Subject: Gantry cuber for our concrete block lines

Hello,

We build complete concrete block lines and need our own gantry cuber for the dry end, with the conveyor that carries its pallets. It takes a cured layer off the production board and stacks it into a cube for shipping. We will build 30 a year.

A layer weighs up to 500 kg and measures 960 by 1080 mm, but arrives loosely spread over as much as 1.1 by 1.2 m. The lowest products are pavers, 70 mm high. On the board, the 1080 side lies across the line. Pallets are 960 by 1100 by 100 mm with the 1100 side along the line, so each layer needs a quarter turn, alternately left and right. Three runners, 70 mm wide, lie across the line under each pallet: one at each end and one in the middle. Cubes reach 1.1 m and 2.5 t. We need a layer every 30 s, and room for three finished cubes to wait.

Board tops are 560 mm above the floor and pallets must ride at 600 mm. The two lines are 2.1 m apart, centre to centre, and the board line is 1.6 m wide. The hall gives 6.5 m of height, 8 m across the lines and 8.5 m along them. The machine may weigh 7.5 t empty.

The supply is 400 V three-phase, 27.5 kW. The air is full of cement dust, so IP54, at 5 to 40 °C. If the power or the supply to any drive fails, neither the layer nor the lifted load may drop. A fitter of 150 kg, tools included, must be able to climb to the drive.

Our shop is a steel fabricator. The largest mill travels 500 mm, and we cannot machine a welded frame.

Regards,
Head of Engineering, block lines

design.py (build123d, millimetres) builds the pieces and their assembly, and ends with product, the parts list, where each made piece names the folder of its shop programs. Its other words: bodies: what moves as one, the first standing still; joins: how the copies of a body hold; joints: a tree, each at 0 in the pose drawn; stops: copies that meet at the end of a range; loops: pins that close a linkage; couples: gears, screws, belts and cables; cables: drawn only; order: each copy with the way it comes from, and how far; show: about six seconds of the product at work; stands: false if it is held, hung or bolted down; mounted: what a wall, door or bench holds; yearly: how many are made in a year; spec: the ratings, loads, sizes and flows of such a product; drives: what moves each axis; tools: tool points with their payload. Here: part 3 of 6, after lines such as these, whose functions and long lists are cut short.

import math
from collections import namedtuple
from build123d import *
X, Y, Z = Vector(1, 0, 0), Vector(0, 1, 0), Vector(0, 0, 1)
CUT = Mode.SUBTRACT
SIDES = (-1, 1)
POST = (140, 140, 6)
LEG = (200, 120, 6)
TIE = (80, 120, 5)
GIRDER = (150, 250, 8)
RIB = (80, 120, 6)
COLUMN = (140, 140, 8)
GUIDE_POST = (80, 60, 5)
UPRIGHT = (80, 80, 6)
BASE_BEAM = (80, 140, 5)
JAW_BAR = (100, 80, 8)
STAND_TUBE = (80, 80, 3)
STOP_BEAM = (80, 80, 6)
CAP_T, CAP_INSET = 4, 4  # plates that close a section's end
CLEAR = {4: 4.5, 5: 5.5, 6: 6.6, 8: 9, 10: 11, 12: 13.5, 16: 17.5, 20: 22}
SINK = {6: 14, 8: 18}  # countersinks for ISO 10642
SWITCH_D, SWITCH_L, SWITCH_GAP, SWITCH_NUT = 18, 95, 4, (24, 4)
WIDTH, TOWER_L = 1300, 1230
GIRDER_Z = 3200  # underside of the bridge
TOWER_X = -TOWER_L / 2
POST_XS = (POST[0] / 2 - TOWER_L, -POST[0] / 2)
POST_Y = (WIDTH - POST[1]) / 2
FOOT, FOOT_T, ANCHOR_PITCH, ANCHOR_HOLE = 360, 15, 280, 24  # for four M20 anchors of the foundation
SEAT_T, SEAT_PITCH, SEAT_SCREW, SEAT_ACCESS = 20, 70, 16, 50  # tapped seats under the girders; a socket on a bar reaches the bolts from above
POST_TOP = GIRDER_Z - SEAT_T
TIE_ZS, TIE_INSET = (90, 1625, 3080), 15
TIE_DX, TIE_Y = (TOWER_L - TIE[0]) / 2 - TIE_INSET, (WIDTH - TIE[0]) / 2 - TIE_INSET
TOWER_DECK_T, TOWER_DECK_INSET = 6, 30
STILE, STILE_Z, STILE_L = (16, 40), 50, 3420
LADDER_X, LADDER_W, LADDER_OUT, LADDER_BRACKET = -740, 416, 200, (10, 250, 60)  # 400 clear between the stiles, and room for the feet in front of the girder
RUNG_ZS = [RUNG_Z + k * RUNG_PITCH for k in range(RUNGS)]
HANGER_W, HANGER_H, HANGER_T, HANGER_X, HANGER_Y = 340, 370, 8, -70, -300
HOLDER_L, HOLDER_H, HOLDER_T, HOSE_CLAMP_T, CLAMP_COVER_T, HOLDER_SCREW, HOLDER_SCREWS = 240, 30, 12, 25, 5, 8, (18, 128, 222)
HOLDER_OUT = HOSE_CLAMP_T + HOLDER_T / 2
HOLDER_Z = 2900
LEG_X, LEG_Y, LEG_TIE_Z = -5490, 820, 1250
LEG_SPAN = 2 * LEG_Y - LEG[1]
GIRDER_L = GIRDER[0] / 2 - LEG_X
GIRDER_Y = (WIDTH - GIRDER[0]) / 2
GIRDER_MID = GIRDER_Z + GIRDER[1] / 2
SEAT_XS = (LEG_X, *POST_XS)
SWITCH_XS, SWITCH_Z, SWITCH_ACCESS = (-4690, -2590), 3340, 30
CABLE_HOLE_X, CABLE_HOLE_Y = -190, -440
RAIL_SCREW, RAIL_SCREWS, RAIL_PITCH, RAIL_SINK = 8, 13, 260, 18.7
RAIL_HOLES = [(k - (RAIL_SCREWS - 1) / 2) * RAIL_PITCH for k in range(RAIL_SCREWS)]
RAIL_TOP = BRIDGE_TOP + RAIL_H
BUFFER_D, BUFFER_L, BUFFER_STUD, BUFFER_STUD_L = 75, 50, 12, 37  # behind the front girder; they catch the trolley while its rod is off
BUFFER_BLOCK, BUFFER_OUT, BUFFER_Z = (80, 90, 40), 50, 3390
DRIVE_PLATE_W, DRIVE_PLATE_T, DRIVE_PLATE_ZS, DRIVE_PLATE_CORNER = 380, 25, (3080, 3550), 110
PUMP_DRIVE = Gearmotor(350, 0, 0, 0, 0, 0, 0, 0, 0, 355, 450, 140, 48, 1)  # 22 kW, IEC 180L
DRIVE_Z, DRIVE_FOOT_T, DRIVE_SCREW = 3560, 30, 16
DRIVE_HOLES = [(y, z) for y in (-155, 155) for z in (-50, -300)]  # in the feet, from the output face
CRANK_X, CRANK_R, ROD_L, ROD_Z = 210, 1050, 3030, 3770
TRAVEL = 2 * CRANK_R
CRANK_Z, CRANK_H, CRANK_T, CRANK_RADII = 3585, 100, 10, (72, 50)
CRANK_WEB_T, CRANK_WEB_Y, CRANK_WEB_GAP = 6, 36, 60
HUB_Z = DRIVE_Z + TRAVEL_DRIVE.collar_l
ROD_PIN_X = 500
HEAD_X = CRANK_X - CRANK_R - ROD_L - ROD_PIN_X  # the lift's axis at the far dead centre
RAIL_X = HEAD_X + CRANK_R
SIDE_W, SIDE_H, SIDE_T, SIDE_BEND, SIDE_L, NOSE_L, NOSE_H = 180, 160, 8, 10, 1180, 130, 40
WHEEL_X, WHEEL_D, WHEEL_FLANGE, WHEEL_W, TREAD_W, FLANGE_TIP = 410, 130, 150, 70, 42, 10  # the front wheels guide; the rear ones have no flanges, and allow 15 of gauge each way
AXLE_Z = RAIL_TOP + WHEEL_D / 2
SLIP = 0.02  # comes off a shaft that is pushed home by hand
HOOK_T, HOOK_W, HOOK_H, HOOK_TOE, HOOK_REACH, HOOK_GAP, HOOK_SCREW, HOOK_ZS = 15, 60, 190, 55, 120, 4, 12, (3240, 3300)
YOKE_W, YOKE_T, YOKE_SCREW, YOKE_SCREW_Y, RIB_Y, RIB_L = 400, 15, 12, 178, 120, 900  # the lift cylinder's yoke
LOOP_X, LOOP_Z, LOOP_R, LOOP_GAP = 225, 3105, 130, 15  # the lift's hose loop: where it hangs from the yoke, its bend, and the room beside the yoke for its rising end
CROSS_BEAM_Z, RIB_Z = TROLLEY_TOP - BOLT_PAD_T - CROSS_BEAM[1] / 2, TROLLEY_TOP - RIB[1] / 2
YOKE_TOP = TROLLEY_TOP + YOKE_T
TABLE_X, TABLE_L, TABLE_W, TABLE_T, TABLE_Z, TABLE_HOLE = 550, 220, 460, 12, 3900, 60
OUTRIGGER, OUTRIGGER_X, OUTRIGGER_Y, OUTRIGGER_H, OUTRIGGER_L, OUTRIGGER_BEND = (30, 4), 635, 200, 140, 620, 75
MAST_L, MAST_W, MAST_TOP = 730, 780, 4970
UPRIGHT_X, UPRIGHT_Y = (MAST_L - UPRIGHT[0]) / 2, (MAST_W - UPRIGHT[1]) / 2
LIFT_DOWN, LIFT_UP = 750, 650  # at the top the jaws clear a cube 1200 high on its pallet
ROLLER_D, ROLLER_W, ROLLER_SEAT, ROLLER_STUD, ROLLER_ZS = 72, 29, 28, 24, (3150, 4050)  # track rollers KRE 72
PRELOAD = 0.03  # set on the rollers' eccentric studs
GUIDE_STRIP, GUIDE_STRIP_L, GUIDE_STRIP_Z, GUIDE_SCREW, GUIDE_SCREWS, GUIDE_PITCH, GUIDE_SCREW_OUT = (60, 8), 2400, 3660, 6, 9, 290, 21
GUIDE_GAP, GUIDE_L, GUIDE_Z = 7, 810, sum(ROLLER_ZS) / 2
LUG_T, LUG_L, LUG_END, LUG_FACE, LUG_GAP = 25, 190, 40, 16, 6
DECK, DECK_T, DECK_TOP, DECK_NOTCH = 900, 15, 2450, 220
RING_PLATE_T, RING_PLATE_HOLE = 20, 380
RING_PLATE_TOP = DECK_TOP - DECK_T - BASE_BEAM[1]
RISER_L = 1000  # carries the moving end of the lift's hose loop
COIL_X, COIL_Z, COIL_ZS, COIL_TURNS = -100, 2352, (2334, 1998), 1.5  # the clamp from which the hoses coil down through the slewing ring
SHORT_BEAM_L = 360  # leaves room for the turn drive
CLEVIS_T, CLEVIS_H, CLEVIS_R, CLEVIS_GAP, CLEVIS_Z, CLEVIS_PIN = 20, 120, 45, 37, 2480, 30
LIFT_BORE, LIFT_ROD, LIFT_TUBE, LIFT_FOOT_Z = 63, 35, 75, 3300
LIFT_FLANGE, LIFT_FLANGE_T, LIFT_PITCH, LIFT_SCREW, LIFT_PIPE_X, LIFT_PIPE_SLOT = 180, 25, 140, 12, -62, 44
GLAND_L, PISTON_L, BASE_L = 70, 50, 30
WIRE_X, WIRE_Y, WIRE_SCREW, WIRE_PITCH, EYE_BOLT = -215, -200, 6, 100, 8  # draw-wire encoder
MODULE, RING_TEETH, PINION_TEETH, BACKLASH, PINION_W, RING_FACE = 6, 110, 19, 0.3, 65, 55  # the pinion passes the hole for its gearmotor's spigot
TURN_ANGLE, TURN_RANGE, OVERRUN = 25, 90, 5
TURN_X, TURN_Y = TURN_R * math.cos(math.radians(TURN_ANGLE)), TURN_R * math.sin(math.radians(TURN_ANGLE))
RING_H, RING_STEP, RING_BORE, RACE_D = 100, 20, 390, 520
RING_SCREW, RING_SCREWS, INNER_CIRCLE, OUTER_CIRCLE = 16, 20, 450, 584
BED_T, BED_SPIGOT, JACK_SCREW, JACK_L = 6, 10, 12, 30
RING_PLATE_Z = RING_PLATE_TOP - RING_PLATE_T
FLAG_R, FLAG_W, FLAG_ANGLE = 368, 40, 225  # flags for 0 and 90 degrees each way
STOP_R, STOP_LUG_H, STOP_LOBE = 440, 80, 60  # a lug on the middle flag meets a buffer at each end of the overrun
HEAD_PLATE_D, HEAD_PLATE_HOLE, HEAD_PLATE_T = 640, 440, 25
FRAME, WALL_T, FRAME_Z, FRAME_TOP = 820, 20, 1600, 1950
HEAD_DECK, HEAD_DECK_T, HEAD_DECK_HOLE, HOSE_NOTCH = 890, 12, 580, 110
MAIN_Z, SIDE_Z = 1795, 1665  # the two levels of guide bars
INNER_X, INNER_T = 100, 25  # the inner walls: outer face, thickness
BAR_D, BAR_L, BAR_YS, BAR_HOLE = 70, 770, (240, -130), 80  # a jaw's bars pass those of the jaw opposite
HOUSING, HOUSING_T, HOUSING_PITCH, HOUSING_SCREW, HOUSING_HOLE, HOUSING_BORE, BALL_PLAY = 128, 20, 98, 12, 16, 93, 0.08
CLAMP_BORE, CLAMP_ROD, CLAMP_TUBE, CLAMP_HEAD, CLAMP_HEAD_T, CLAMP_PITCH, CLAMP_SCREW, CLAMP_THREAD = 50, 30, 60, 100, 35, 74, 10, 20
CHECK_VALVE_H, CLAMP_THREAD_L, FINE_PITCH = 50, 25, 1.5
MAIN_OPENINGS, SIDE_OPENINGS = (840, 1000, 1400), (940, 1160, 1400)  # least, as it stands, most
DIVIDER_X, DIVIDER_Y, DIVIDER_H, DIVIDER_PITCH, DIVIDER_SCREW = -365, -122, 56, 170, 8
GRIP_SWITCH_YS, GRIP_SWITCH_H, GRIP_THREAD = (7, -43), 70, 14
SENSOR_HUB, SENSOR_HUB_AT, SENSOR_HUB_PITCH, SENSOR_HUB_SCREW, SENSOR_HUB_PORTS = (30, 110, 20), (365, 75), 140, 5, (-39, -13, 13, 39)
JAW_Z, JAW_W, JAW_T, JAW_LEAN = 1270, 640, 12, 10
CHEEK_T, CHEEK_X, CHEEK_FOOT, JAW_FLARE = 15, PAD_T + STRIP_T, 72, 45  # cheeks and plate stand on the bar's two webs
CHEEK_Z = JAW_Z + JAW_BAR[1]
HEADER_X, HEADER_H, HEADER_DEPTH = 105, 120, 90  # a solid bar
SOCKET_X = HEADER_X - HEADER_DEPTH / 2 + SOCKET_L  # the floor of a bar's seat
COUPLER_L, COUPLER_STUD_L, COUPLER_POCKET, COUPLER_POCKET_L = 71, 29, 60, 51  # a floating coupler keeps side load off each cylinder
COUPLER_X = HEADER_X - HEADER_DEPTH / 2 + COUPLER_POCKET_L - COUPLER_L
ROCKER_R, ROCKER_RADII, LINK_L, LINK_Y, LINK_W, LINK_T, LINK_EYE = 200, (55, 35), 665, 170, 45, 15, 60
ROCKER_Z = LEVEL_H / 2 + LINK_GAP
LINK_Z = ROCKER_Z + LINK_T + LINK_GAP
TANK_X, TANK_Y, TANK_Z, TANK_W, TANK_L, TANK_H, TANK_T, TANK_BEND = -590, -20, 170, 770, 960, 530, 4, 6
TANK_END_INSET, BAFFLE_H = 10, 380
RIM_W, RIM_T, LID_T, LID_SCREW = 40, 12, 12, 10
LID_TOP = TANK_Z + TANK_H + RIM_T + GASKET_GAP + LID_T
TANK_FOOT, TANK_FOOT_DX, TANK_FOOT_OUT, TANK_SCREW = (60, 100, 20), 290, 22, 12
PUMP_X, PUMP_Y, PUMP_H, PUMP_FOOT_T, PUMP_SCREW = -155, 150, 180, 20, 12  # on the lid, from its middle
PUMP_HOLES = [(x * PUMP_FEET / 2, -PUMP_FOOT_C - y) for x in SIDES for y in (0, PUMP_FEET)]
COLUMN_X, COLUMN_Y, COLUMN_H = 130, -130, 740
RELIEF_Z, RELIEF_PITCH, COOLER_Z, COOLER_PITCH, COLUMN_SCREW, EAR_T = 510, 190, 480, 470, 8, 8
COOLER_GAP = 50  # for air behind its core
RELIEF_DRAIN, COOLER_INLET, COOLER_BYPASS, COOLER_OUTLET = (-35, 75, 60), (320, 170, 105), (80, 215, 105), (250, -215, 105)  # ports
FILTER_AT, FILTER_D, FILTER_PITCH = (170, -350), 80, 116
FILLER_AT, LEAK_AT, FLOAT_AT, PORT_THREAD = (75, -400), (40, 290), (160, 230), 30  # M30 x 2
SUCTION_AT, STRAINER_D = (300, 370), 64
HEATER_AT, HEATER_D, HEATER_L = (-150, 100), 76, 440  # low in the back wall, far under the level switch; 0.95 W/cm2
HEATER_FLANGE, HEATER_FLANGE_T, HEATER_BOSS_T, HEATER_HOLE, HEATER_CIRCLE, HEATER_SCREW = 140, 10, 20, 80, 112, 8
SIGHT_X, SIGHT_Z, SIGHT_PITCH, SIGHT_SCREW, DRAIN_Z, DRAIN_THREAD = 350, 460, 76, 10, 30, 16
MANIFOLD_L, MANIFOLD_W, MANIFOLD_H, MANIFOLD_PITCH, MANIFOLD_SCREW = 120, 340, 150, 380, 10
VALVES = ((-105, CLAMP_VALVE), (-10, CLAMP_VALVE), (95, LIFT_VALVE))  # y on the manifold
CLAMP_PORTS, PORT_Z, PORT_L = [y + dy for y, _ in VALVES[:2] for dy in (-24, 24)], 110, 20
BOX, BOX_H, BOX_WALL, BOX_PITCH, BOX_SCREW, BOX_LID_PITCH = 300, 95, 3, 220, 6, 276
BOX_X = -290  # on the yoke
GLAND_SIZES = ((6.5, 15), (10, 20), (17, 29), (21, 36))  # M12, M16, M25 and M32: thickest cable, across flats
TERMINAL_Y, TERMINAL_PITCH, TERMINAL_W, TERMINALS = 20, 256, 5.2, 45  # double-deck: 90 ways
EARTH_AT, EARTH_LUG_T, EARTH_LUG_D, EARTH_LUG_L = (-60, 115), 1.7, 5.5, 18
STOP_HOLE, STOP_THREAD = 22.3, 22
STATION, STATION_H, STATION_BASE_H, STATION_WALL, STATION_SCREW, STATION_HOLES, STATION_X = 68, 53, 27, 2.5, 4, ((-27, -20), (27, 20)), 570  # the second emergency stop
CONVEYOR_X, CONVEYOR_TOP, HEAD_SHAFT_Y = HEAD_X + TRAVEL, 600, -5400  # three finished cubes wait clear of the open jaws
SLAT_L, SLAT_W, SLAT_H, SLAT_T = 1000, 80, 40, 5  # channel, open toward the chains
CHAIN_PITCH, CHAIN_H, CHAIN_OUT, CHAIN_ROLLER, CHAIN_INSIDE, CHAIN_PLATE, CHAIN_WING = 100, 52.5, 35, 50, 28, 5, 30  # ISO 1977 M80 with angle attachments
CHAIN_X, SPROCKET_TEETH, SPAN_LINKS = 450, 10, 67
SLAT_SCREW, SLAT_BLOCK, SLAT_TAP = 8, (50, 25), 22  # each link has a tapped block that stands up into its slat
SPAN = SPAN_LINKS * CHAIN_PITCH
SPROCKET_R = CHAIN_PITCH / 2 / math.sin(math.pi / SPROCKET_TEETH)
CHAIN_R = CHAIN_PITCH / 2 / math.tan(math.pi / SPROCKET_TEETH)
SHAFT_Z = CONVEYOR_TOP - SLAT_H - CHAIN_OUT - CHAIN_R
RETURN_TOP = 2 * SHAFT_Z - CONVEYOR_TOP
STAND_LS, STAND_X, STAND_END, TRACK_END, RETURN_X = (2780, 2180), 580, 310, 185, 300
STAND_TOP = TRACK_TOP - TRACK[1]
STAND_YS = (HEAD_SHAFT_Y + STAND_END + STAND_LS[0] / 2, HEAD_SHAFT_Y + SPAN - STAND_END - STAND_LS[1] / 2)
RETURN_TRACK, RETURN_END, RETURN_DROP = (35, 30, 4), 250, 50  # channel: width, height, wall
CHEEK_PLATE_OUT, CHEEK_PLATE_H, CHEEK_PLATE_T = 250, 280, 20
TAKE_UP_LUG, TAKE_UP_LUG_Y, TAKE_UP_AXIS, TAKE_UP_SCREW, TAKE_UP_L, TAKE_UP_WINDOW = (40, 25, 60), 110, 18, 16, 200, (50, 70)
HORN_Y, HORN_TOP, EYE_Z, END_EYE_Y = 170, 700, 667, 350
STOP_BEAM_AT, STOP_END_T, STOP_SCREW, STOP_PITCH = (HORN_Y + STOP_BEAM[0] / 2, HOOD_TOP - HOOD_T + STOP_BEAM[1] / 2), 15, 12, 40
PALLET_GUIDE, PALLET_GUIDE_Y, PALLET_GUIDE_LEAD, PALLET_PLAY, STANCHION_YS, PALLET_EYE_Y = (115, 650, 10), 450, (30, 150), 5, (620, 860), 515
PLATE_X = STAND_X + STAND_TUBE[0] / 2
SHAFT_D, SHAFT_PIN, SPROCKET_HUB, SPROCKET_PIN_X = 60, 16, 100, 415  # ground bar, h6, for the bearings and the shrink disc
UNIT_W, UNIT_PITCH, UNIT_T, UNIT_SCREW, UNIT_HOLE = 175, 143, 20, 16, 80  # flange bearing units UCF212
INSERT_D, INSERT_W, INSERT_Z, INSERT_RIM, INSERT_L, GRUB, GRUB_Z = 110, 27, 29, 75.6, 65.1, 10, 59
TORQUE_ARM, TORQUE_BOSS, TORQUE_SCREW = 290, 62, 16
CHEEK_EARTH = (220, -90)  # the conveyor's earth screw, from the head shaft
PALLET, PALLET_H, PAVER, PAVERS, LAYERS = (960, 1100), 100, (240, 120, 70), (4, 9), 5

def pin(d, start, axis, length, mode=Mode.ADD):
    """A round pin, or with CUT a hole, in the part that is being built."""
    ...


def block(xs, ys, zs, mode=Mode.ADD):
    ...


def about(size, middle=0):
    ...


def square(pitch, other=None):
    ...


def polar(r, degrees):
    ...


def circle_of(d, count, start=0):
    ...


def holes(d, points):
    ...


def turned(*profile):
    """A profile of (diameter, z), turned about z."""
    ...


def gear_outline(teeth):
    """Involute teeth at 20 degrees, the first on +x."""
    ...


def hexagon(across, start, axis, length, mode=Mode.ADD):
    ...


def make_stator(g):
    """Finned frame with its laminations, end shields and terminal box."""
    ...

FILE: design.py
def make_cowl(g):
    d, back, end = g.motor_d, -g.case_l - g.motor_l, -g.case_l - g.motor_l - g.cowl_l
    with BuildPart() as cowl:
        add(turned((0, end), (0.86 * d, end), (0.98 * d, end + 0.08 * d), (0.98 * d, back), (0.98 * d - 4, back), (0.98 * d - 4, end + 0.08 * d + 1), (0.86 * d - 2, end + 2), (0, end + 2)))
        with Locations((0, 0, end)):
            with PolarLocations(0.31 * d, 16):
                Box(0.17 * d, 0.06 * d, 6, mode=CUT)  # air grille
    return cowl.part


def make_motor_pump():
    """Foot-mounted motor with a bell housing and piston pump on its face."""
    with BuildPart() as pump:
        add([make_stator(PUMP_DRIVE), make_cowl(PUMP_DRIVE)])
        add(turned((320, 0), (PUMP_DRIVE.case_d, 0), (PUMP_DRIVE.case_d, 20), (310, 20), (190, 150), (150, 150), (150, 360), (0, 360), (0, 240), (PUMP_DRIVE.rotor_shaft + 0.06, 240),
                   (PUMP_DRIVE.rotor_shaft + 0.06, 135), (175, 135), (295, 10)))
        block(about(50), (60, 125), (280, 350))  # pressure compensator
        hexagon(55, (-60, 0, SUCTION_AT[1] - PUMP_Y), -X, 25)
        hexagon(36, (0, 60, SUCTION_AT[1] - PUMP_Y), Y, 35)
        hexagon(22, (-40, 50, 300), Y, 30)  # leak oil
        for way in SIDES:  # feet
            block((way * 70, way * 175), (-PUMP_H, PUMP_FOOT_T - PUMP_H), (-85, -435))
            block((way * 70, way * 100), (-PUMP_H, -110), (-85, -435))
        for x, z in PUMP_HOLES:
            pin(14.5, (x, -PUMP_H, z), Y, PUMP_FOOT_T, CUT)
    return pump.part




def make_lift_barrel():
    """From the gland's face at z = 0. Both pipes end in the block above the flange: the rod side's at the seat valve, the piston side's at the breather."""
    top = GLAND_L + LIFT_DOWN + LIFT_UP + PISTON_L + BASE_L
    flange = YOKE_TOP - LIFT_FOOT_Z
    with BuildPart() as barrel:
        pin(LIFT_TUBE, (0, 0, 0), Z, top)
        block(about(LIFT_FLANGE), about(LIFT_FLANGE), (flange, flange + LIFT_FLANGE_T))
        pin(18, (LIFT_PIPE_X, 0, GLAND_L), Z, top - GLAND_L - BASE_L)
        for z in (GLAND_L, top - BASE_L):
            block((LIFT_PIPE_X - 12, 0), about(28), about(40, z))
        block((LIFT_PIPE_X - 30, 0), about(90), (flange + 80, flange + 190))
        hexagon(32, (LIFT_PIPE_X, -45, flange + 160), -Y, 20)
        pin(36, (LIFT_PIPE_X, -45, flange + 110), -Y, 55)  # the seat valve's solenoid
        pin(24, (-20, -45, flange + 135), -Y, 55)  # touch-down switch
        pin(46, (LIFT_PIPE_X, 45, flange + 150), Y, 40)  # breather
        pin(LIFT_BORE, (0, 0, GLAND_L), Z, top - GLAND_L - BASE_L, CUT)
        pin(LIFT_ROD + 0.1, (0, 0, 0), Z, GLAND_L, CUT)
        for x, y in square(LIFT_PITCH):
            pin(CLEAR[LIFT_SCREW], (x, y, flange), Z, LIFT_FLANGE_T, CUT)
    return barrel.part


def make_lift_rod():
    eye, piston = CLEVIS_Z - LIFT_FOOT_Z, GLAND_L + LIFT_DOWN
    with BuildPart() as rod:
        pin(LIFT_ROD, (0, 0, eye), Z, piston - eye)
        pin(LIFT_BORE - 0.1, (0, 0, piston), Z, PISTON_L)
        pin(2 * CLEVIS_PIN, (0, 1 - CLEVIS_GAP / 2, eye), Y, CLEVIS_GAP - 2)
        pin(CLEVIS_PIN, (0, -CLEVIS_GAP, eye), Y, 2 * CLEVIS_GAP, CUT)
    return rod.part


def make_clamp_barrel(openings):
    """The head flange bears on z = 0; both ports lead through the check valve on its side."""
    room = (openings[2] - openings[0]) / 2 + PISTON_L
    with BuildPart() as barrel:
        block(about(CLAMP_HEAD), about(CLAMP_HEAD), (0, CLAMP_HEAD_T))
        pin(CLAMP_TUBE, (0, 0, 0), -Z, room + 20)
        block(about(80), (CLAMP_HEAD / 2, CLAMP_HEAD / 2 + CHECK_VALVE_H), (2, CLAMP_HEAD_T))
        for way in SIDES:
            hexagon(22, (way * 40, (CLAMP_HEAD + CHECK_VALVE_H) / 2, CLAMP_HEAD_T / 2), way * X, 10)
            hexagon(19, (way * 18, CLAMP_HEAD / 2 + CHECK_VALVE_H, CLAMP_HEAD_T / 2), Y, 14)
        pin(CLAMP_BORE, (0, 0, 0), -Z, room, CUT)
        pin(CLAMP_ROD + 0.1, (0, 0, 0), Z, CLAMP_HEAD_T, CUT)
        with Locations(*[(x, y, CLAMP_HEAD_T) for x, y in square(CLAMP_PITCH)]):
            CounterBoreHole(CLEAR[CLAMP_SCREW] / 2, 9, 12, CLAMP_HEAD_T)
    return barrel.part


def clamp_rod_tip(openings):
    return openings[1] / 2 + COUPLER_X - FRAME / 2


def make_clamp_rod(openings):
    piston, tip = (openings[1] - openings[2]) / 2, clamp_rod_tip(openings)
    with BuildPart() as rod:
        add(turned((0, piston - PISTON_L), (CLAMP_BORE - 0.1, piston - PISTON_L), (CLAMP_BORE - 0.1, piston), (CLAMP_ROD, piston), (CLAMP_ROD, tip), (CLAMP_THREAD, tip),
                   (CLAMP_THREAD, tip + CLAMP_THREAD_L), (0, tip + CLAMP_THREAD_L)))
        for way in SIDES:  # spanner flats
            block((way * 12, way * CLAMP_ROD), about(CLAMP_ROD), (tip - 12, tip), CUT)
    return rod.part


def make_rod_coupler():
    """From the rod's shoulder; the ball joint that lets its shank float in the body is left out"""
    with BuildPart() as coupler:
        hexagon(27, (0, 0, 0), Z, 13)
        hexagon(41, (0, 0, 13), Z, COUPLER_L - 13)
        pin(CLAMP_THREAD, (0, 0, COUPLER_L), Z, COUPLER_STUD_L)
        pin(CLAMP_THREAD, (0, 0, 0), Z, CLAMP_THREAD_L + 4, CUT)
    return coupler.part




def race(play):
    middle = RING_H / 2
    return [(RACE_D + play, middle - 12), (RACE_D + 24 + play, middle), (RACE_D + play, middle + 12)]


def make_slewing_inner_ring():
    with BuildPart() as inner:
        add(turned((RING_BORE, RING_STEP), (RACE_D, RING_STEP), *race(0), (RACE_D, RING_H), (RING_BORE, RING_H)))
        for x, y in circle_of(INNER_CIRCLE, RING_SCREWS):
            pin(RING_SCREW, (x, y, RING_H), -Z, 2 * RING_SCREW, CUT)
    return inner.part


def make_slewing_gear_ring():
    top = RING_H - RING_STEP
    with BuildPart() as gear:
        extrude(Pos(Z=top) * Rot(Z=TURN_ANGLE) * gear_outline(RING_TEETH), amount=RING_FACE, dir=-Z)
        pin(HEAD_PLATE_D, (0, 0, 0), Z, top - RING_FACE)
        add(turned((0, 0), (RACE_D + 0.1, 0), *race(0.1), (RACE_D + 0.1, top), (0, top)), mode=CUT)
        with PolarLocations(OUTER_CIRCLE / 2, RING_SCREWS):
            Hole(CLEAR[RING_SCREW] / 2)
    return gear.part


def ring_bed(outside, inside, bore, circle):
    """The epoxy between a plate at z = 0 and a ring, and the spigot that it forms in the ring's bore."""
    with BuildPart() as bed:
        add(turned((inside, 0), (outside, 0), (outside, BED_T), (bore, BED_T), (bore, BED_T + BED_SPIGOT), (inside, BED_T + BED_SPIGOT)))
        with PolarLocations(circle / 2, RING_SCREWS):
            Hole(CLEAR[RING_SCREW] / 2)
        with PolarLocations(circle / 2, 4, 45):
            Hole(CLEAR[JACK_SCREW] / 2)
    return bed.part


def make_upper_bed():
    return ring_bed(RACE_D, RING_PLATE_HOLE, RING_BORE, INNER_CIRCLE)


def make_lower_bed():
    return ring_bed(HEAD_PLATE_D, RACE_D - 2 * BED_SPIGOT, RACE_D + 0.1, OUTER_CIRCLE)


# ---- Valves and tank fittings: each bears on z = 0


def ears(pitch, screw, width=40):
    """A mounting strip along y with a hole at each end."""
    block(about(width), about(pitch + 30), (0, EAR_T))
    for y in about(pitch):
        pin(CLEAR[screw], (0, y, 0), Z, EAR_T, CUT)


def make_manifold():
    with BuildPart() as manifold:
        block(about(MANIFOLD_L), about(MANIFOLD_W), (0, MANIFOLD_H))
        ears(MANIFOLD_PITCH, MANIFOLD_SCREW)
        for y in CLAMP_PORTS:
            hexagon(22, (-MANIFOLD_L / 2, y, PORT_Z), -X, PORT_L)
        for x, y in square(60, MANIFOLD_W):
            hexagon(30, (x, y, PORT_Z), Y * math.copysign(1, y), PORT_L)
        for y, valve in VALVES:
            for dx, dy in square(*valve[3:5]):
                pin(valve[5], (dx, y + dy, MANIFOLD_H), -Z, 16, CUT)
    return manifold.part


def make_valve(valve):
    length, width, height, *pitches, screw = valve
    with BuildPart() as stack:
        block(about(length), about(width), (0, height))
        pin(width - 4, (-1.5 * length, 0, height - width / 2), X, 3 * length)  # solenoids
        for x in about(2 * length):
            block(about(28, x), about(28), (height - 10, height + 28))  # plugs, EN 175301-803
        for z in range(14, height - width, 24):  # cartridges of the sandwich plates
            pin(22, (-length, 0, z), X, 2 * length)
        for x, y in square(*pitches):
            pin(CLEAR[screw], (x, y, 0), Z, height, CUT)
    return stack.part


def make_divider():
    with BuildPart() as divider:
        block(about(70), about(DIVIDER_PITCH - 30), (0, DIVIDER_H))
        ears(DIVIDER_PITCH, DIVIDER_SCREW)
        for y in GRIP_SWITCH_YS:
            pin(GRIP_THREAD, (0, y, DIVIDER_H), -Z, 16, CUT)
    return divider.part


def make_grip_switch():
    with BuildPart() as switch:
        pin(GRIP_THREAD, (0, 0, 0), -Z, 12)
        hexagon(27, (0, 0, 0), Z, 14)
        pin(26, (0, 0, 0), Z, GRIP_SWITCH_H - 15)
        pin(12, (0, 0, 0), Z, GRIP_SWITCH_H)
    return switch.part


def make_sensor_hub():
    w, length, h = SENSOR_HUB
    with BuildPart() as hub:
        block(about(w), about(length), (0, h))
        ears(SENSOR_HUB_PITCH, SENSOR_HUB_SCREW, w)
        for y in SENSOR_HUB_PORTS:
            pin(15, (0, y, h), Z, h)  # plugs M12
    return hub.part


def make_relief_block():
    with BuildPart() as relief:
        block(about(120), about(150), (0, 120))
        ears(RELIEF_PITCH, COLUMN_SCREW)
        pin(45, (0, 20, 120), Z, 45)  # unloading solenoid
        pin(63, (60, 20, 60), X, 28)  # gauge
        for y in about(80):
            hexagon(32, (-60, y, 60), -X, PORT_L)
        hexagon(32, RELIEF_DRAIN, Y, PORT_L)
    return relief.part


def make_cooler():
    with BuildPart() as cooler:
        ears(COOLER_PITCH, COLUMN_SCREW)
        for y in about(COOLER_PITCH - 70):  # stand-offs
            block(about(40), about(30, y), (0, COOLER_GAP))
        block((-80, 320), about(COOLER_PITCH - 40), (COOLER_GAP, COOLER_GAP + 110))
        pin(340, (120, 0, COOLER_GAP + 110), Z, 25)  # fan guard
        pin(110, (120, 0, COOLER_GAP + 110), Z, 50)
        for y in range(-180, 181, 30):
            block((-80, -72), about(12, y), (COOLER_GAP + 15, COOLER_GAP + 95), CUT)
        for port, way in ((COOLER_INLET, X), (COOLER_BYPASS, Y), (COOLER_OUTLET, -Y)):
            hexagon(32, port, way, PORT_L)
    return cooler.part


def make_return_filter():
    with BuildPart() as head:
        add(turned((0, -250), (FILTER_D, -250), (FILTER_D, 0), (FILTER_D + 12, 0), (FILTER_D + 12, 75), (60, 90), (0, 90)))
        ears(FILTER_PITCH, COLUMN_SCREW)
        hexagon(32, (40, 0, 45), X, 20)
    return head.part


def make_suction_strainer():
    with BuildPart() as strainer:
        add(turned((0, -480), (STRAINER_D, -480), (STRAINER_D, -340), (42, -340), (42, 0), (STRAINER_D + 16, 0), (STRAINER_D + 16, EAR_T), (50, EAR_T), (50, PUMP_H + 25), (0, PUMP_H + 25)))
        ears(FILTER_PITCH, COLUMN_SCREW)
        hexagon(46, (-15, 0, PUMP_H), -X, 25)
    return strainer.part


def make_tank_fitting(head_d, head_h, probe_l):
    """Screws into the lid: filler, leak oil pipe or level switch."""
    with BuildPart() as fitting:
        hexagon(41, (0, 0, 0), Z, 15)
        pin(head_d, (0, 0, 15), Z, head_h)
        pin(PORT_THREAD, (0, 0, 0), -Z, LID_T + 4)
        pin(PORT_THREAD - 6, (0, 0, 0), -Z, probe_l)
    return fitting.part


def make_oil_heater():
    with BuildPart() as heater:
        add(turned((0, -HEATER_L - HEATER_BOSS_T), (HEATER_D, -HEATER_L - HEATER_BOSS_T), (HEATER_D, 0), (HEATER_FLANGE, 0), (HEATER_FLANGE, HEATER_FLANGE_T), (80, HEATER_FLANGE_T), (80, 70), (0, 70)))
        hexagon(20, (35, 0, 45), X, 25)  # cable gland
        with PolarLocations(HEATER_CIRCLE / 2, 4, 45):
            Hole(CLEAR[HEATER_SCREW] / 2)
    return heater.part


def make_drain_plug():
    with BuildPart() as plug:
        pin(DRAIN_THREAD, (0, 0, 0), -Z, 12)
        pin(21, (0, 0, 0), Z, 3)
        hexagon(17, (0, 0, 3), Z, 6)
    return plug.part


def make_sight_glass():
    with BuildPart() as glass:
        with BuildSketch():
            SlotCenterToCenter(SIGHT_PITCH, 28, rotation=90)
            holes(CLEAR[SIGHT_SCREW], [(0, y) for y in about(SIGHT_PITCH)])
        extrude(amount=16)
    return glass.part


# ---- Electrics


def make_junction_box(glands):
    inside = BOX - 2 * BOX_WALL
    with BuildPart() as box:
        block(about(BOX), about(BOX), (0, BOX_H))
        block(about(inside), about(inside), (BOX_WALL, BOX_H), CUT)
        for x, y in square(BOX_LID_PITCH):
            block(about(BOX - BOX_LID_PITCH, x), about(BOX - BOX_LID_PITCH, y), (0, BOX_H))
            pin(BOX_SCREW, (x, y, BOX_H), -Z, 20, CUT)
        for x in about(TERMINAL_PITCH):
            pin(16, (x, TERMINAL_Y, 0), Z, 18)
            pin(BOX_SCREW, (x, TERMINAL_Y, 18), -Z, 15, CUT)
        for x, z, cable in glands:
            hexagon(next(across for most, across in GLAND_SIZES if cable <= most), (x, -BOX / 2, z), -Y, 24)
            pin(cable + 0.5, (x, -BOX / 2 - 24, z), Y, 24 + BOX_WALL, CUT)
        for x, y in (*square(BOX_PITCH), EARTH_AT):
            pin(CLEAR[BOX_SCREW], (x, y, 0), Z, BOX_WALL, CUT)
    return box.part


def make_box_lid(hole=0):
    with BuildPart() as lid:
        with BuildSketch():
            Rectangle(BOX, BOX)
            holes(CLEAR[BOX_SCREW], square(BOX_LID_PITCH))
            if hole:
                holes(hole, [(0, BOX / 3)])
        extrude(amount=BOX_WALL)
    return lid.part


def make_terminal_row():
    with BuildPart() as row:
        block(about(TERMINAL_PITCH + 20), about(35), (0, 2))  # rail, EN 60715
        block(about(TERMINALS * TERMINAL_W), about(50), (2, 60))
        for k in range(1, TERMINALS):
            block(about(0.6, TERMINAL_W * (k - TERMINALS / 2)), about(50), (45, 60), CUT)
        for x in about(TERMINAL_PITCH):
            pin(CLEAR[BOX_SCREW], (x, 0, 0), Z, 2, CUT)
    return row.part


def make_earth_lug():
    with BuildPart() as lug:
        pin(10, (0, 0, 0), Z, EARTH_LUG_T)
        block((0, EARTH_LUG_L - 6), about(EARTH_LUG_D), (0, EARTH_LUG_T))
        pin(EARTH_LUG_D, (EARTH_LUG_L, 0, EARTH_LUG_D / 2 + 0.1), -X, 10)
        pin(BOX_SCREW + 0.4, (0, 0, 0), Z, EARTH_LUG_T, CUT)
    return lug.part


def make_stop_button():
    return turned((0, -40), (STOP_THREAD, -40), (STOP_THREAD, 0), (30, 0), (30, 14), (40, 18), (40, 28), (28, 33), (0, 33))


def make_end_stop_base():
    with BuildPart() as base:
        with BuildSketch():
            RectangleRounded(STATION, STATION, 5)
        extrude(amount=STATION_BASE_H)
        block(about(STATION - 2 * STATION_WALL), about(STATION - 2 * STATION_WALL), (STATION_WALL, STATION_BASE_H), CUT)
        hexagon(22, (-STATION / 2, 0, STATION_BASE_H / 2), -X, 22)  # cable gland
        for x, y in STATION_HOLES:
            pin(CLEAR[STATION_SCREW], (x, y, 0), Z, STATION_WALL, CUT)
    return base.part


def make_end_stop_button():
    """The station's lid, with its mushroom."""
    with BuildPart() as lid:
        with BuildSketch(Plane.XY.offset(STATION_BASE_H)):
            RectangleRounded(STATION, STATION, 5)
        extrude(amount=STATION_H - STATION_BASE_H)
        block(about(STATION - 2 * STATION_WALL), about(STATION - 2 * STATION_WALL), (STATION_BASE_H, STATION_H - STATION_WALL), CUT)
        add(Pos(Z=STATION_H) * make_stop_button())
    return lid.part


def make_wire_encoder():
    with BuildPart() as encoder:
        block(about(80), about(WIRE_PITCH - 20), (0, 70))
        ears(WIRE_PITCH, WIRE_SCREW)
        pin(58, (0, 0, 70), Z, 45)
        pin(14, (40, 0, -WIRE_Y - RIB_Y - RIB[0] / 2), X, 20)
    return encoder.part


def make_eye_bolt():
    with BuildPart() as bolt:
        pin(EYE_BOLT, (0, 0, 0), -Z, 13)
        pin(20, (0, 0, 0), Z, 8)
        pin(36, (0, -4, 22), Y, 8)
        pin(20, (0, -4, 22), Y, 8, CUT)
    return bolt.part


# ---- Conveyor


def chain_links():
    """The middle of each link, as y and z from the head shaft, and the angle of its outward side from +y."""
    step, half = 360 / SPROCKET_TEETH, SPROCKET_TEETH // 2
    links = [((k * CHAIN_PITCH, CHAIN_R), 90) for k in range(SPAN_LINKS + 1)]
    links += [((SPAN + polar(CHAIN_R, 90 - k * step)[0], polar(CHAIN_R, 90 - k * step)[1]), 90 - k * step) for k in range(1, half)]
    links += [((SPAN - k * CHAIN_PITCH, -CHAIN_R), -90) for k in range(SPAN_LINKS + 1)]
    return links + [(polar(CHAIN_R, -90 - k * step), -90 - k * step) for k in range(1, half)]


def slat_seats():
    """The top of each link's block, with z outward."""
    return [Pos(0, y, z) * Rot(X=angle - 90) * Pos(Z=CHAIN_OUT + SLAT_H - SLAT_T) for (y, z), angle in chain_links()]


def make_chain():
    # The links' plates and their attachments are two unbroken bands
    step = 360 / SPROCKET_TEETH
    corners = lambda r: [(polar(r, a)[0] + SPAN * (a < 90), polar(r, a)[1]) for a in (step * (k + 0.5) - 90 for k in range(SPROCKET_TEETH))]
    band = lambda depth: corners(SPROCKET_R * (1 + (CHAIN_OUT - depth) / CHAIN_R))
    with BuildPart() as chain:
        for way in SIDES:
            for depth, width in ((CHAIN_H, CHAIN_PLATE), (CHAIN_PLATE, CHAIN_WING)):
                with BuildSketch(Plane.YZ.offset(way * CHAIN_INSIDE / 2)):
                    Polygon(*band(0), align=None)
                    Polygon(*band(depth), align=None, mode=CUT)
                extrude(amount=way * width)
        with BuildSketch(Plane.YZ):
            with Locations(*[Vector(middle) + Vector(polar(CHAIN_PITCH / 2, angle - 90)) for middle, angle in chain_links()]):
                Circle(CHAIN_ROLLER / 2)
        extrude(amount=CHAIN_INSIDE / 2, both=True)
        with Locations(*slat_seats()):
            Box(*SLAT_BLOCK, SLAT_H - SLAT_T, align=(Align.CENTER, Align.CENTER, Align.MAX))
            Cylinder(SLAT_SCREW / 2, SLAT_TAP, align=(Align.CENTER, Align.CENTER, Align.MAX), mode=CUT)
    return chain.part

def make_sprocket():
    with BuildPart() as sprocket:
        with BuildSketch(Plane.YZ):
            Circle(SPROCKET_R + 8)
            holes(CHAIN_ROLLER + 0.5, circle_of(2 * SPROCKET_R, SPROCKET_TEETH, 180 / SPROCKET_TEETH - 90))
            with PolarLocations(SPROCKET_R + 12, SPROCKET_TEETH, 180 / SPROCKET_TEETH - 90):
                Circle(0.64 * CHAIN_ROLLER, mode=CUT)
            holes(50, circle_of(180, 6))
        extrude(amount=CHAIN_INSIDE / 2 - 3, both=True)
        pin(SPROCKET_HUB, (11, 0, 0), -X, 70)
        pin(SHAFT_D + SLIP, (20, 0, 0), -X, 100, CUT)
        pin(SHAFT_PIN, (SPROCKET_PIN_X - CHAIN_X, 0, -SPROCKET_HUB), Z, 2 * SPROCKET_HUB, CUT)
    return sprocket.part


def make_bearing_unit():
    with BuildPart() as housing:
        with BuildSketch():
            RectangleRounded(UNIT_W, UNIT_W, (UNIT_W - UNIT_PITCH) / 2)
        extrude(amount=UNIT_T)
        fillet(housing.edges().group_by(Axis.Z)[-1], 1.5)
        add(turned((0, UNIT_T), (135, UNIT_T), (125.1, 48), (0, 48)))
        pin(7, (0, 0, 35), -Y, 72)  # grease nipple
        pin(4.4, (0, 0, 35), -Y, 76)
        with Locations((0, 0, INSERT_Z)):
            Sphere(INSERT_D / 2 + 0.05, mode=CUT)
        block(about(INSERT_D + 0.1), about(INSERT_W + 0.6), (0, INSERT_Z), CUT)  # the insert goes in here, on edge
        pin(147, (0, 0, 0), Z, 7, CUT)
        for x, y in square(UNIT_PITCH):
            pin(19, (x, y, 0), Z, UNIT_T, CUT)
    return housing.part


def make_insert_outer_ring():
    with BuildPart() as outer:
        with Locations((0, 0, INSERT_Z)):
            Sphere(INSERT_D / 2)
            Cylinder(INSERT_D, INSERT_W, mode=Mode.INTERSECT)
            Cylinder(INSERT_RIM / 2 + 0.05, INSERT_W, mode=CUT)
        for way in SIDES:  # seals
            pin(96.2, (0, 0, INSERT_Z + way * INSERT_W / 2), -way * Z, 1.2, CUT)
    return outer.part


def make_insert_inner_ring():
    with BuildPart() as inner:
        pin(INSERT_RIM, (0, 0, 3.6), Z, INSERT_L)
        chamfer(inner.edges().filter_by(GeomType.CIRCLE), 0.6)
        Hole(SHAFT_D / 2)
        pin(GRUB, (0, 0, GRUB_Z), -Y, INSERT_RIM, CUT)
    return inner.part


def make_conveyor_gearmotor():
    """Shaft-mounted, along z from the cheek; its torque arm points to +x."""
    with BuildPart() as case:
        block((-130, 150), about(250), (40, 220))
        fillet(case.edges().filter_by(Axis.Z), 40)
        block((140, TORQUE_ARM + 30), about(80), (40, TORQUE_BOSS))
        pin(56, (TORQUE_ARM, 0, 0), Z, 40)
        pin(150, (-130, 0, 130), -X, 60)
        pin(175, (-190, 0, 130), -X, 330)
        pin(170, (-520, 0, 130), -X, 170)  # cowl over brake and encoder
        block((-320, -220), (-135, -60), about(100, 130))
        pin(CLEAR[TORQUE_SCREW], (TORQUE_ARM, 0, 0), Z, TORQUE_BOSS, CUT)
        add(turned((0, 40), (95.06, 40), (95.06, 99.95), (200, 99.95), (200, 160.05), (95.06, 160.05), (95.06, 220), (0, 220)), mode=CUT)
    return case.part


def make_conveyor_output():
    """Hollow shaft with its wheel, and the shrink disc that draws its thin end onto the head shaft."""
    with BuildPart() as sleeve:
        add(turned((SHAFT_D, 36), (95, 36), (95, 100), (190, 100), (190, 160), (95, 160), (95, 225), (80, 225), (80, 240), (145, 240), (145, 278), (SHAFT_D, 278)))
        for x, y in circle_of(110, 7):
            hexagon(13, (x, y, 278), Z, 5.3)
    return sleeve.part


def make_pallet():
    w, length = PALLET
    with BuildPart() as pallet:
        for y in (35 - length / 2, 0, length / 2 - 35):
            block(about(w), about(70, y), (0, PALLET_H - 20))
        for k in range(-3, 4):
            block(about(120, k * (w - 120) / 6), about(length), (PALLET_H - 20, PALLET_H))
    return pallet.part


def make_paver_layer():
    # The pavers of a layer are one body
    with BuildPart() as layer:
        with BuildSketch():
            with GridLocations(*PAVER[:2], *PAVERS):
                RectangleRounded(PAVER[0] - 6, PAVER[1] - 6, 14)
        extrude(amount=PAVER[2])
        block(about(PAVER[0] * PAVERS[0] - 30), about(PAVER[1] * PAVERS[1] - 30), (4, PAVER[2] - 6))
    return layer.part


# ======== Where the copies stand ========


def at(x=0, y=0, z=0, up=Z, across=None):
    """A place whose z runs along up and whose x runs along across."""
    return Location(Plane((x, y, z), x_dir=across or (Y if abs(up.X) > 0.5 else X), z_dir=up))


def on(frames, *places):
    return [frame * place for frame in frames for place in places]


def screws(points, z, frame=Location()):
    return [frame * Pos(x, y, z) for x, y in points]


def sunk(d):
    """Where the head of a countersunk screw lies, from the face."""
    return (2.24 * d - SINK[d]) / 2


def rocker_angles(opening):
    """The directions of a rocker and of its link, for a pair of jaws that stands so far open."""
    stud = Vector(opening / 2 + HEADER_X, LINK_Y)
    rocker = math.degrees(math.atan2(stud.Y, stud.X) + math.acos((ROCKER_R**2 + stud.length**2 - LINK_L**2) / (2 * ROCKER_R * stud.length)))
    link = stud - polar(ROCKER_R, rocker)
    return rocker, math.degrees(math.atan2(link.Y, link.X))


POSTS = [(x, y) for x in POST_XS for y in about(2 * POST_Y)]
POST_ANGLES = (0, 270, 270, 90)
LEGS = [(LEG_X, y) for y in about(2 * LEG_Y)]
GIRDER_YS = about(2 * GIRDER_Y)
POST_MID = (FOOT_T + POST_TOP) / 2
LEG_BEAM_Z = POST_TOP - POST[1] / 2
STILE_Y = -WIDTH / 2 - LADDER_OUT - STILE[1] / 2
BUFFER_X = UPRIGHT_X - LUG_FACE + GUIDE_POST[1] + BUFFER_L  # a buffer meets a guide post at each dead centre
BUFFERS = [at(x, GIRDER[0] + BUFFER_OUT - WIDTH / 2, BUFFER_Z, way * X) for x, way in ((HEAD_X - BUFFER_X, 1), (HEAD_X + TRAVEL + BUFFER_X, -1))]
TOWER_BOX = at(HANGER_X, HANGER_Y, TIE_ZS[1] - (TIE[1] + HANGER_H) / 2, X)
TRAVEL_UNIT = Pos(CRANK_X, 0, DRIVE_Z)
CRANK = at(CRANK_X, across=-X)
ROD_ENDS = [at(CRANK_X - CRANK_R, 0, ROD_Z, across=-X), at(HEAD_X + ROD_PIN_X, 0, ROD_Z)]
AXIS = Pos(HEAD_X, 0, 0)  # of lift and turn
WHEELS = [AXIS * at(x, way * GIRDER_Y, AXLE_Z, -way * Y) for way in SIDES for x in about(2 * WHEEL_X)]
# Each upright has a roller station on its two outer faces: its place, the way out from the face, and the side on which the lug stands
STATIONS = [(Vector(HEAD_X + i * UPRIGHT_X, j * UPRIGHT_Y) + out * ((UPRIGHT[0] + ROLLER_D) / 2 + GUIDE_STRIP[1] - PRELOAD), out, side)
            for ends in (True, False) for i in SIDES for j in SIDES for out, side in [(i * X, -j * Y) if ends else (j * Y, -i * X)]]
GUIDE_POSTS = [at(*(spot + out * (GUIDE_GAP + (GUIDE_POST[0] - ROLLER_D) / 2) + side * (LUG_FACE - GUIDE_POST[1] / 2) + Z * GUIDE_Z), across=Z.cross(side)) for spot, out, side in STATIONS]
HOOK_PADS = on(GUIDE_POSTS[4:], at(0, GUIDE_POST[1] / 2, sum(HOOK_ZS) / 2 - GUIDE_Z, Y))
ROLLERS = [at(*(spot + Z * z), side, out) for spot, out, side in STATIONS for z in ROLLER_ZS]
GUIDE_STRIPS = [at(*(spot - out * (ROLLER_D / 2 - PRELOAD) + Z * GUIDE_STRIP_Z), out, Z.cross(out)) for spot, out, _ in STATIONS]
TABLE = AXIS * Pos(TABLE_X, 0, TABLE_Z + TABLE_T)
VALVE_AT = [TABLE * Pos(0, y, MANIFOLD_H) for y, _ in VALVES]
TROLLEY_BOX = AXIS * Pos(BOX_X, 0, YOKE_TOP)
BOXES = [TOWER_BOX, TROLLEY_BOX]
TROLLEY_HOLDER = AXIS * Pos(OUTRIGGER_X - HOLDER_OUT, OUTRIGGER_Y + OUTRIGGER_L + CAP_T, TABLE_Z + TABLE_T + OUTRIGGER_H)
TOWER_HOLDER = Pos(POST_XS[0], WIDTH / 2, HOLDER_Z)
RISE_X, RISE_Z = LOOP_X - 2 * LOOP_R, DECK_TOP + UPRIGHT[1] + RISER_L
RISER = AXIS * Pos(RISE_X - HOLDER_OUT - (HOLDER_T + OUTRIGGER[0]) / 2, UPRIGHT_Y, DECK_TOP + UPRIGHT[1])
MAST_HOLDER = AXIS * at(RISE_X, YOKE_W / 2 + LOOP_GAP, RISE_Z, -Z, -X)
YOKE_HOLDER = AXIS * Pos(LOOP_X, YOKE_W / 2, YOKE_TOP + HOLDER_H / 2)
COIL_Y = CLEVIS_GAP / 2 + CLEVIS_T
COIL_HOLDER = AXIS * at(COIL_X, COIL_Y, COIL_Z, X, -Z)
HOLDERS = [TOWER_HOLDER, TROLLEY_HOLDER, YOKE_HOLDER, MAST_HOLDER, COIL_HOLDER]
HALVES = (Pos(), at(up=-Z, across=-X))
CLAMP_SCREWS = [at(-HOSE_CLAMP_T - CLAMP_COVER_T, y, 0, -X) for y in HOLDER_SCREWS]
WIRE_ENCODER = AXIS * at(WIRE_X, -RIB_Y - RIB[0] / 2, RIB_Z, -Y, -Z)
CORNERS = square(2 * UPRIGHT_X, 2 * UPRIGHT_Y)
CORNER_ANGLES = (180, 90, 270, 0)
TIE_LOW, TIE_HIGH, BASE_Z = DECK_TOP + UPRIGHT[1] / 2, MAST_TOP - UPRIGHT[1] / 2, RING_PLATE_TOP + BASE_BEAM[1] / 2
SHORT_Y = (SHORT_BEAM_L - MAST_W) / 2 + UPRIGHT[1]
CLEVIS = AXIS * at(0, -CLEVIS_GAP / 2 - CLEVIS_T, CLEVIS_Z, Y)
TURN_UNIT = AXIS * at(TURN_X, TURN_Y, RING_PLATE_TOP, -Z, Vector(polar(1, TURN_ANGLE)))
# The jaws in turn: right, left, rear, front. The side clamp's guide is the main clamp's, upside down
OPENINGS = [MAIN_OPENINGS, MAIN_OPENINGS, SIDE_OPENINGS, SIDE_OPENINGS]
JAW_ANGLES = (0, 180, 90, 270)
GUIDES = [AXIS * Rot(Z=angle) * (Pos(Z=MAIN_Z) if k < 2 else Pos(Z=SIDE_Z) * Rot(X=180)) for k, angle in enumerate(JAW_ANGLES)]
JAWS = [AXIS * Rot(Z=angle) * Pos(opening[1] / 2) for angle, opening in zip(JAW_ANGLES, OPENINGS)]
HEADERS = [guide * Pos(opening[1] / 2) for guide, opening in zip(GUIDES, OPENINGS)]
HOUSINGS = on(GUIDES, *[at(x + HOUSING_T, y, 0, X) for x in (FRAME / 2, INNER_X) for y in BAR_YS])
CLAMPS = on(GUIDES[:2], at(FRAME / 2, up=X)) + on(GUIDES[2:], at(FRAME / 2, up=X, across=-Y))
SOCKETS = on(HEADERS, *[at(SOCKET_X, y, 0, X) for y in BAR_YS])
PIVOTS = [GUIDES[0], GUIDES[3]]
ROCKERS = [pivot * Pos(Z=ROCKER_Z) * Rot(Z=rocker_angles(opening[1])[0]) for pivot, opening in zip(PIVOTS, (MAIN_OPENINGS, SIDE_OPENINGS))]
LINKS = [guide * Pos(*polar(ROCKER_R, rocker), LINK_Z) * Rot(Z=link) for guide, opening in zip(GUIDES, OPENINGS) for rocker, link in [rocker_angles(opening[1])]]
LINK_EYES = on(LINKS, Pos(), Pos(LINK_L))
TURN_SWITCH = AXIS * Pos(polar(FLAG_R, FLAG_ANGLE))
TURN_STOPS = [AXIS * Rot(Z=FLAG_ANGLE + way * (TURN_RANGE + OVERRUN)) * at(STOP_R, way * (FLAG_W / 2 + BUFFER_L), RING_PLATE_Z - BUFFER_OUT, -way * Y, -Z) for way in SIDES]
JAW_PLATE = Pos(CHEEK_X + CHEEK_FOOT, 0, CHEEK_Z) * Rot(Y=JAW_LEAN) * Pos(Z=JAW_T * math.tan(math.radians(JAW_LEAN)))
PAD_Z = JAW_Z + JAW_BAR[1] / 2
DIVIDER = AXIS * Pos(DIVIDER_X, DIVIDER_Y, FRAME_TOP + HEAD_DECK_T)
HUB = AXIS * Pos(*SENSOR_HUB_AT, FRAME_TOP + HEAD_DECK_T)
TANK = Pos(TANK_X, TANK_Y, TANK_Z)
TANK_WALL_Y = TANK_L / 2 - TANK_END_INSET
TANK_FEET = [TANK * at(x, way * (TANK_L / 2 + TANK_FOOT_OUT), across=way * X) for x in about(2 * TANK_FOOT_DX) for way in SIDES]
LID = Pos(TANK_X, TANK_Y, LID_TOP)
PUMP = LID * at(PUMP_X, PUMP_Y, PUMP_H, Y, -X)
RELIEF = LID * at(COLUMN_X - COLUMN[0] / 2, COLUMN_Y, RELIEF_Z, -X, -Y)
COOLER = LID * at(COLUMN_X + COLUMN[0] / 2, COLUMN_Y, COOLER_Z, X)
FILTER, STRAINER = LID * Pos(FILTER_AT), LID * Pos(SUCTION_AT)
SIGHT = TANK * at(SIGHT_X, -TANK_WALL_Y, TANK_T + SIGHT_Z, -Y)
DRAIN = TANK * at(0, TANK_WALL_Y, TANK_T + DRAIN_Z, Y)
HEATER = TANK * at(HEATER_AT[0], TANK_WALL_Y + HEATER_BOSS_T, TANK_T + HEATER_AT[1], Y)
SHAFTS = [Pos(CONVEYOR_X, HEAD_SHAFT_Y + y, SHAFT_Z) for y in (0, SPAN)]
ENDS = [SHAFTS[0] * Rot(Z=180), SHAFTS[1]]  # y runs outward
LEG_YS = [y for middle, length in zip(STAND_YS, STAND_LS) for y in about(length - STAND_TUBE[1], middle)]
STAND_LEGS = [(x, y) for y in LEG_YS for x in about(2 * STAND_X, CONVEYOR_X)]
STAND_ZS = (RETURN_TOP - RETURN_DROP - STAND_TUBE[1] / 2, STAND_TOP - STAND_TUBE[1] / 2)
RUNNERS = on(ENDS, *[at(x, 0, RETURN_TOP - RETURN_DROP - SHAFT_Z, across=-X) for x in about(2 * RETURN_X)])
CHEEK_FACE = PLATE_X + CHEEK_PLATE_T
BEARING_UNITS = on(SHAFTS[:1], *[at(way * PLATE_X, up=-way * X, across=way * Y) for way in SIDES]) + on(SHAFTS[1:], *[at(way * CHEEK_FACE, up=way * X, across=-way * Y) for way in SIDES])
TAKE_UPS = on(SHAFTS[1:], *[at(way * (CHEEK_FACE + TAKE_UP_AXIS), -TAKE_UP_LUG_Y - TAKE_UP_LUG[1], 0, -Y, way * X) for way in SIDES])
SLATS = on(on(SHAFTS[:1], *slat_seats()), at(z=SLAT_T, up=-Z))
END_BEAM = SHAFTS[0] * Pos(0, *STOP_BEAM_AT)
END_STOP = END_BEAM * Pos(STATION_X, 0, STOP_BEAM[1] / 2)
END_EYE = at(CONVEYOR_X - CHEEK_FACE, HEAD_SHAFT_Y + END_EYE_Y, EYE_Z, -X)  # where its nut bears
PALLET_GUIDE_X = PALLET[0] / 2 + PALLET_PLAY
PALLET_EYE = at(CONVEYOR_X - PALLET_GUIDE_X - PALLET_GUIDE[0], PALLET_EYE_Y, EYE_Z, -X)
CONVEYOR_UNIT = SHAFTS[0] * at(-CHEEK_FACE, up=-X)
EARTH_LUGS = on(BOXES, at(*EARTH_AT, BOX_WALL, across=-Y)) + [SHAFTS[0] * at(-CHEEK_FACE, *CHEEK_EARTH, -X, -Z)]

AT = {
    "Foot plate": [Pos(x, y) for x, y in POSTS + LEGS],
    "Tower post": [Pos(x, y, POST_MID) * Rot(Z=angle) for (x, y), angle in zip(POSTS, POST_ANGLES)],
    "Foot gusset": [at(*(Vector(x, y, FOOT_T) + way * POST[0] / 2), across=way) for x, y in POSTS for way in (X * math.copysign(1, x - TOWER_X), Y * math.copysign(1, y))]
    + [at(x, y + way * LEG[1] / 2, FOOT_T, across=way * Y) for x, y in LEGS for way in SIDES],
    "Front tie": [Pos(TOWER_X, y, z) for y in about(2 * TIE_Y) for z in TIE_ZS],
    "Side tie": [Pos(x, 0, z) for x in about(2 * TIE_DX, TOWER_X) for z in TIE_ZS],
    "Tank bearer": [Pos(x, 0, TIE_ZS[0] + TIE[1] / 2) for x in about(2 * TANK_FOOT_DX, TANK_X)],
    "Tower deck": [Pos(TOWER_X, 0, TIE_ZS[2] + TIE[1] / 2)],
    "Girder seat": [Pos(x, y, POST_TOP) for x in SEAT_XS for y in GIRDER_YS],
    "Ladder bracket": [Pos(x, -TIE_Y - (TIE[0] + LADDER_BRACKET[1]) / 2, z) for x in about(LADDER_W + STILE[0] + LADDER_BRACKET[0], LADDER_X) for z in TIE_ZS],
    "Ladder stile": [Pos(x, STILE_Y, STILE_Z) for x in about(LADDER_W, LADDER_X)],
    "Ladder rung": [Pos(LADDER_X, STILE_Y, z) for z in RUNG_ZS],
    "Box hanger": [TOWER_BOX],
    "Tower hose holder": [TOWER_HOLDER],
    "Bridge hose clamp": on(HOLDERS[:2], *HALVES),
    "Lift hose clamp": on(HOLDERS[2:], *HALVES),
    "Clamp cover": HOLDERS,
    "Hose clamp screw": on(HOLDERS, *CLAMP_SCREWS),
    "Leg": [Pos(x, y, POST_MID) for x, y in LEGS],
    "Leg cap": [Pos(x, y, POST_TOP) for x, y in LEGS],
    "Leg beam": [Pos(LEG_X, 0, LEG_BEAM_Z)],
    "Leg tie": [Pos(LEG_X, 0, LEG_TIE_Z)],
    "Knee": [at(LEG_X, way * LEG_SPAN / 2, POST_TOP - POST[1], across=-way * Y) for way in SIDES],
    "Front girder": [Pos(-GIRDER_L / 2, -GIRDER_Y, GIRDER_MID)],
    "Rear girder": [Pos(-GIRDER_L / 2, GIRDER_Y, GIRDER_MID)],
    "Girder cap": [at(x, y, GIRDER_MID, way) for y in GIRDER_YS for x, way in ((-GIRDER_L, -X), (0, X))],
    "End beam": [Pos(x, 0, GIRDER_MID) for x in (LEG_X, -GIRDER[0] / 2)],
    "Drive plate": [Pos(Z=DRIVE_Z)],
    "Seat screw": screws([(x, y) for seat in SEAT_XS for x in about(SEAT_PITCH, seat) for y in GIRDER_YS], GIRDER_Z + GIRDER[2]),
    "Rail": [Pos(RAIL_X, y, RAIL_TOP) for y in GIRDER_YS],
    "Rail screw": screws([(RAIL_X + x, y) for y in GIRDER_YS for x in RAIL_HOLES], RAIL_TOP - (RAIL_SINK - 2.24 * RAIL_SCREW) / 2),
    "Buffer block": BUFFERS,
    "Buffer": BUFFERS,
    "Deck grommet": [Pos(CABLE_HOLE_X, CABLE_HOLE_Y, TIE_ZS[2] + (TIE[1] + TOWER_DECK_T) / 2)],
    "Grommet": [at(CABLE_HOLE_X, GIRDER[0] - (WIDTH + GIRDER[2]) / 2, SWITCH_Z, Y)],
    "Travel switch": [at(x, -GIRDER_Y + SIDE_W / 2 - SWITCH_GAP, SWITCH_Z, -Y) for x in SWITCH_XS],
    "Travel switch nut": [at(x, GIRDER[0] / 2 - GIRDER_Y, SWITCH_Z, Y) for x in SWITCH_XS],
    **{f"Travel {part}": [TRAVEL_UNIT] for part in ("gear case", "output shaft", "stator", "rotor", "brake", "encoder", "cowl")},
    "Drive bolt": [at(DRIVE_PLATE_T + DRIVE_FOOT_T, y, DRIVE_Z + z, X) for y, z in DRIVE_HOLES],
    "Crank hub": [Pos(CRANK_X, 0, HUB_Z)],
    "Crank plate": [CRANK * Pos(Z=z) for z in (CRANK_Z, CRANK_Z + CRANK_H - CRANK_T)],
    "Crank web": [CRANK * Pos(CRANK_WEB_GAP, y, CRANK_Z + CRANK_T) for y in about(2 * CRANK_WEB_Y)],
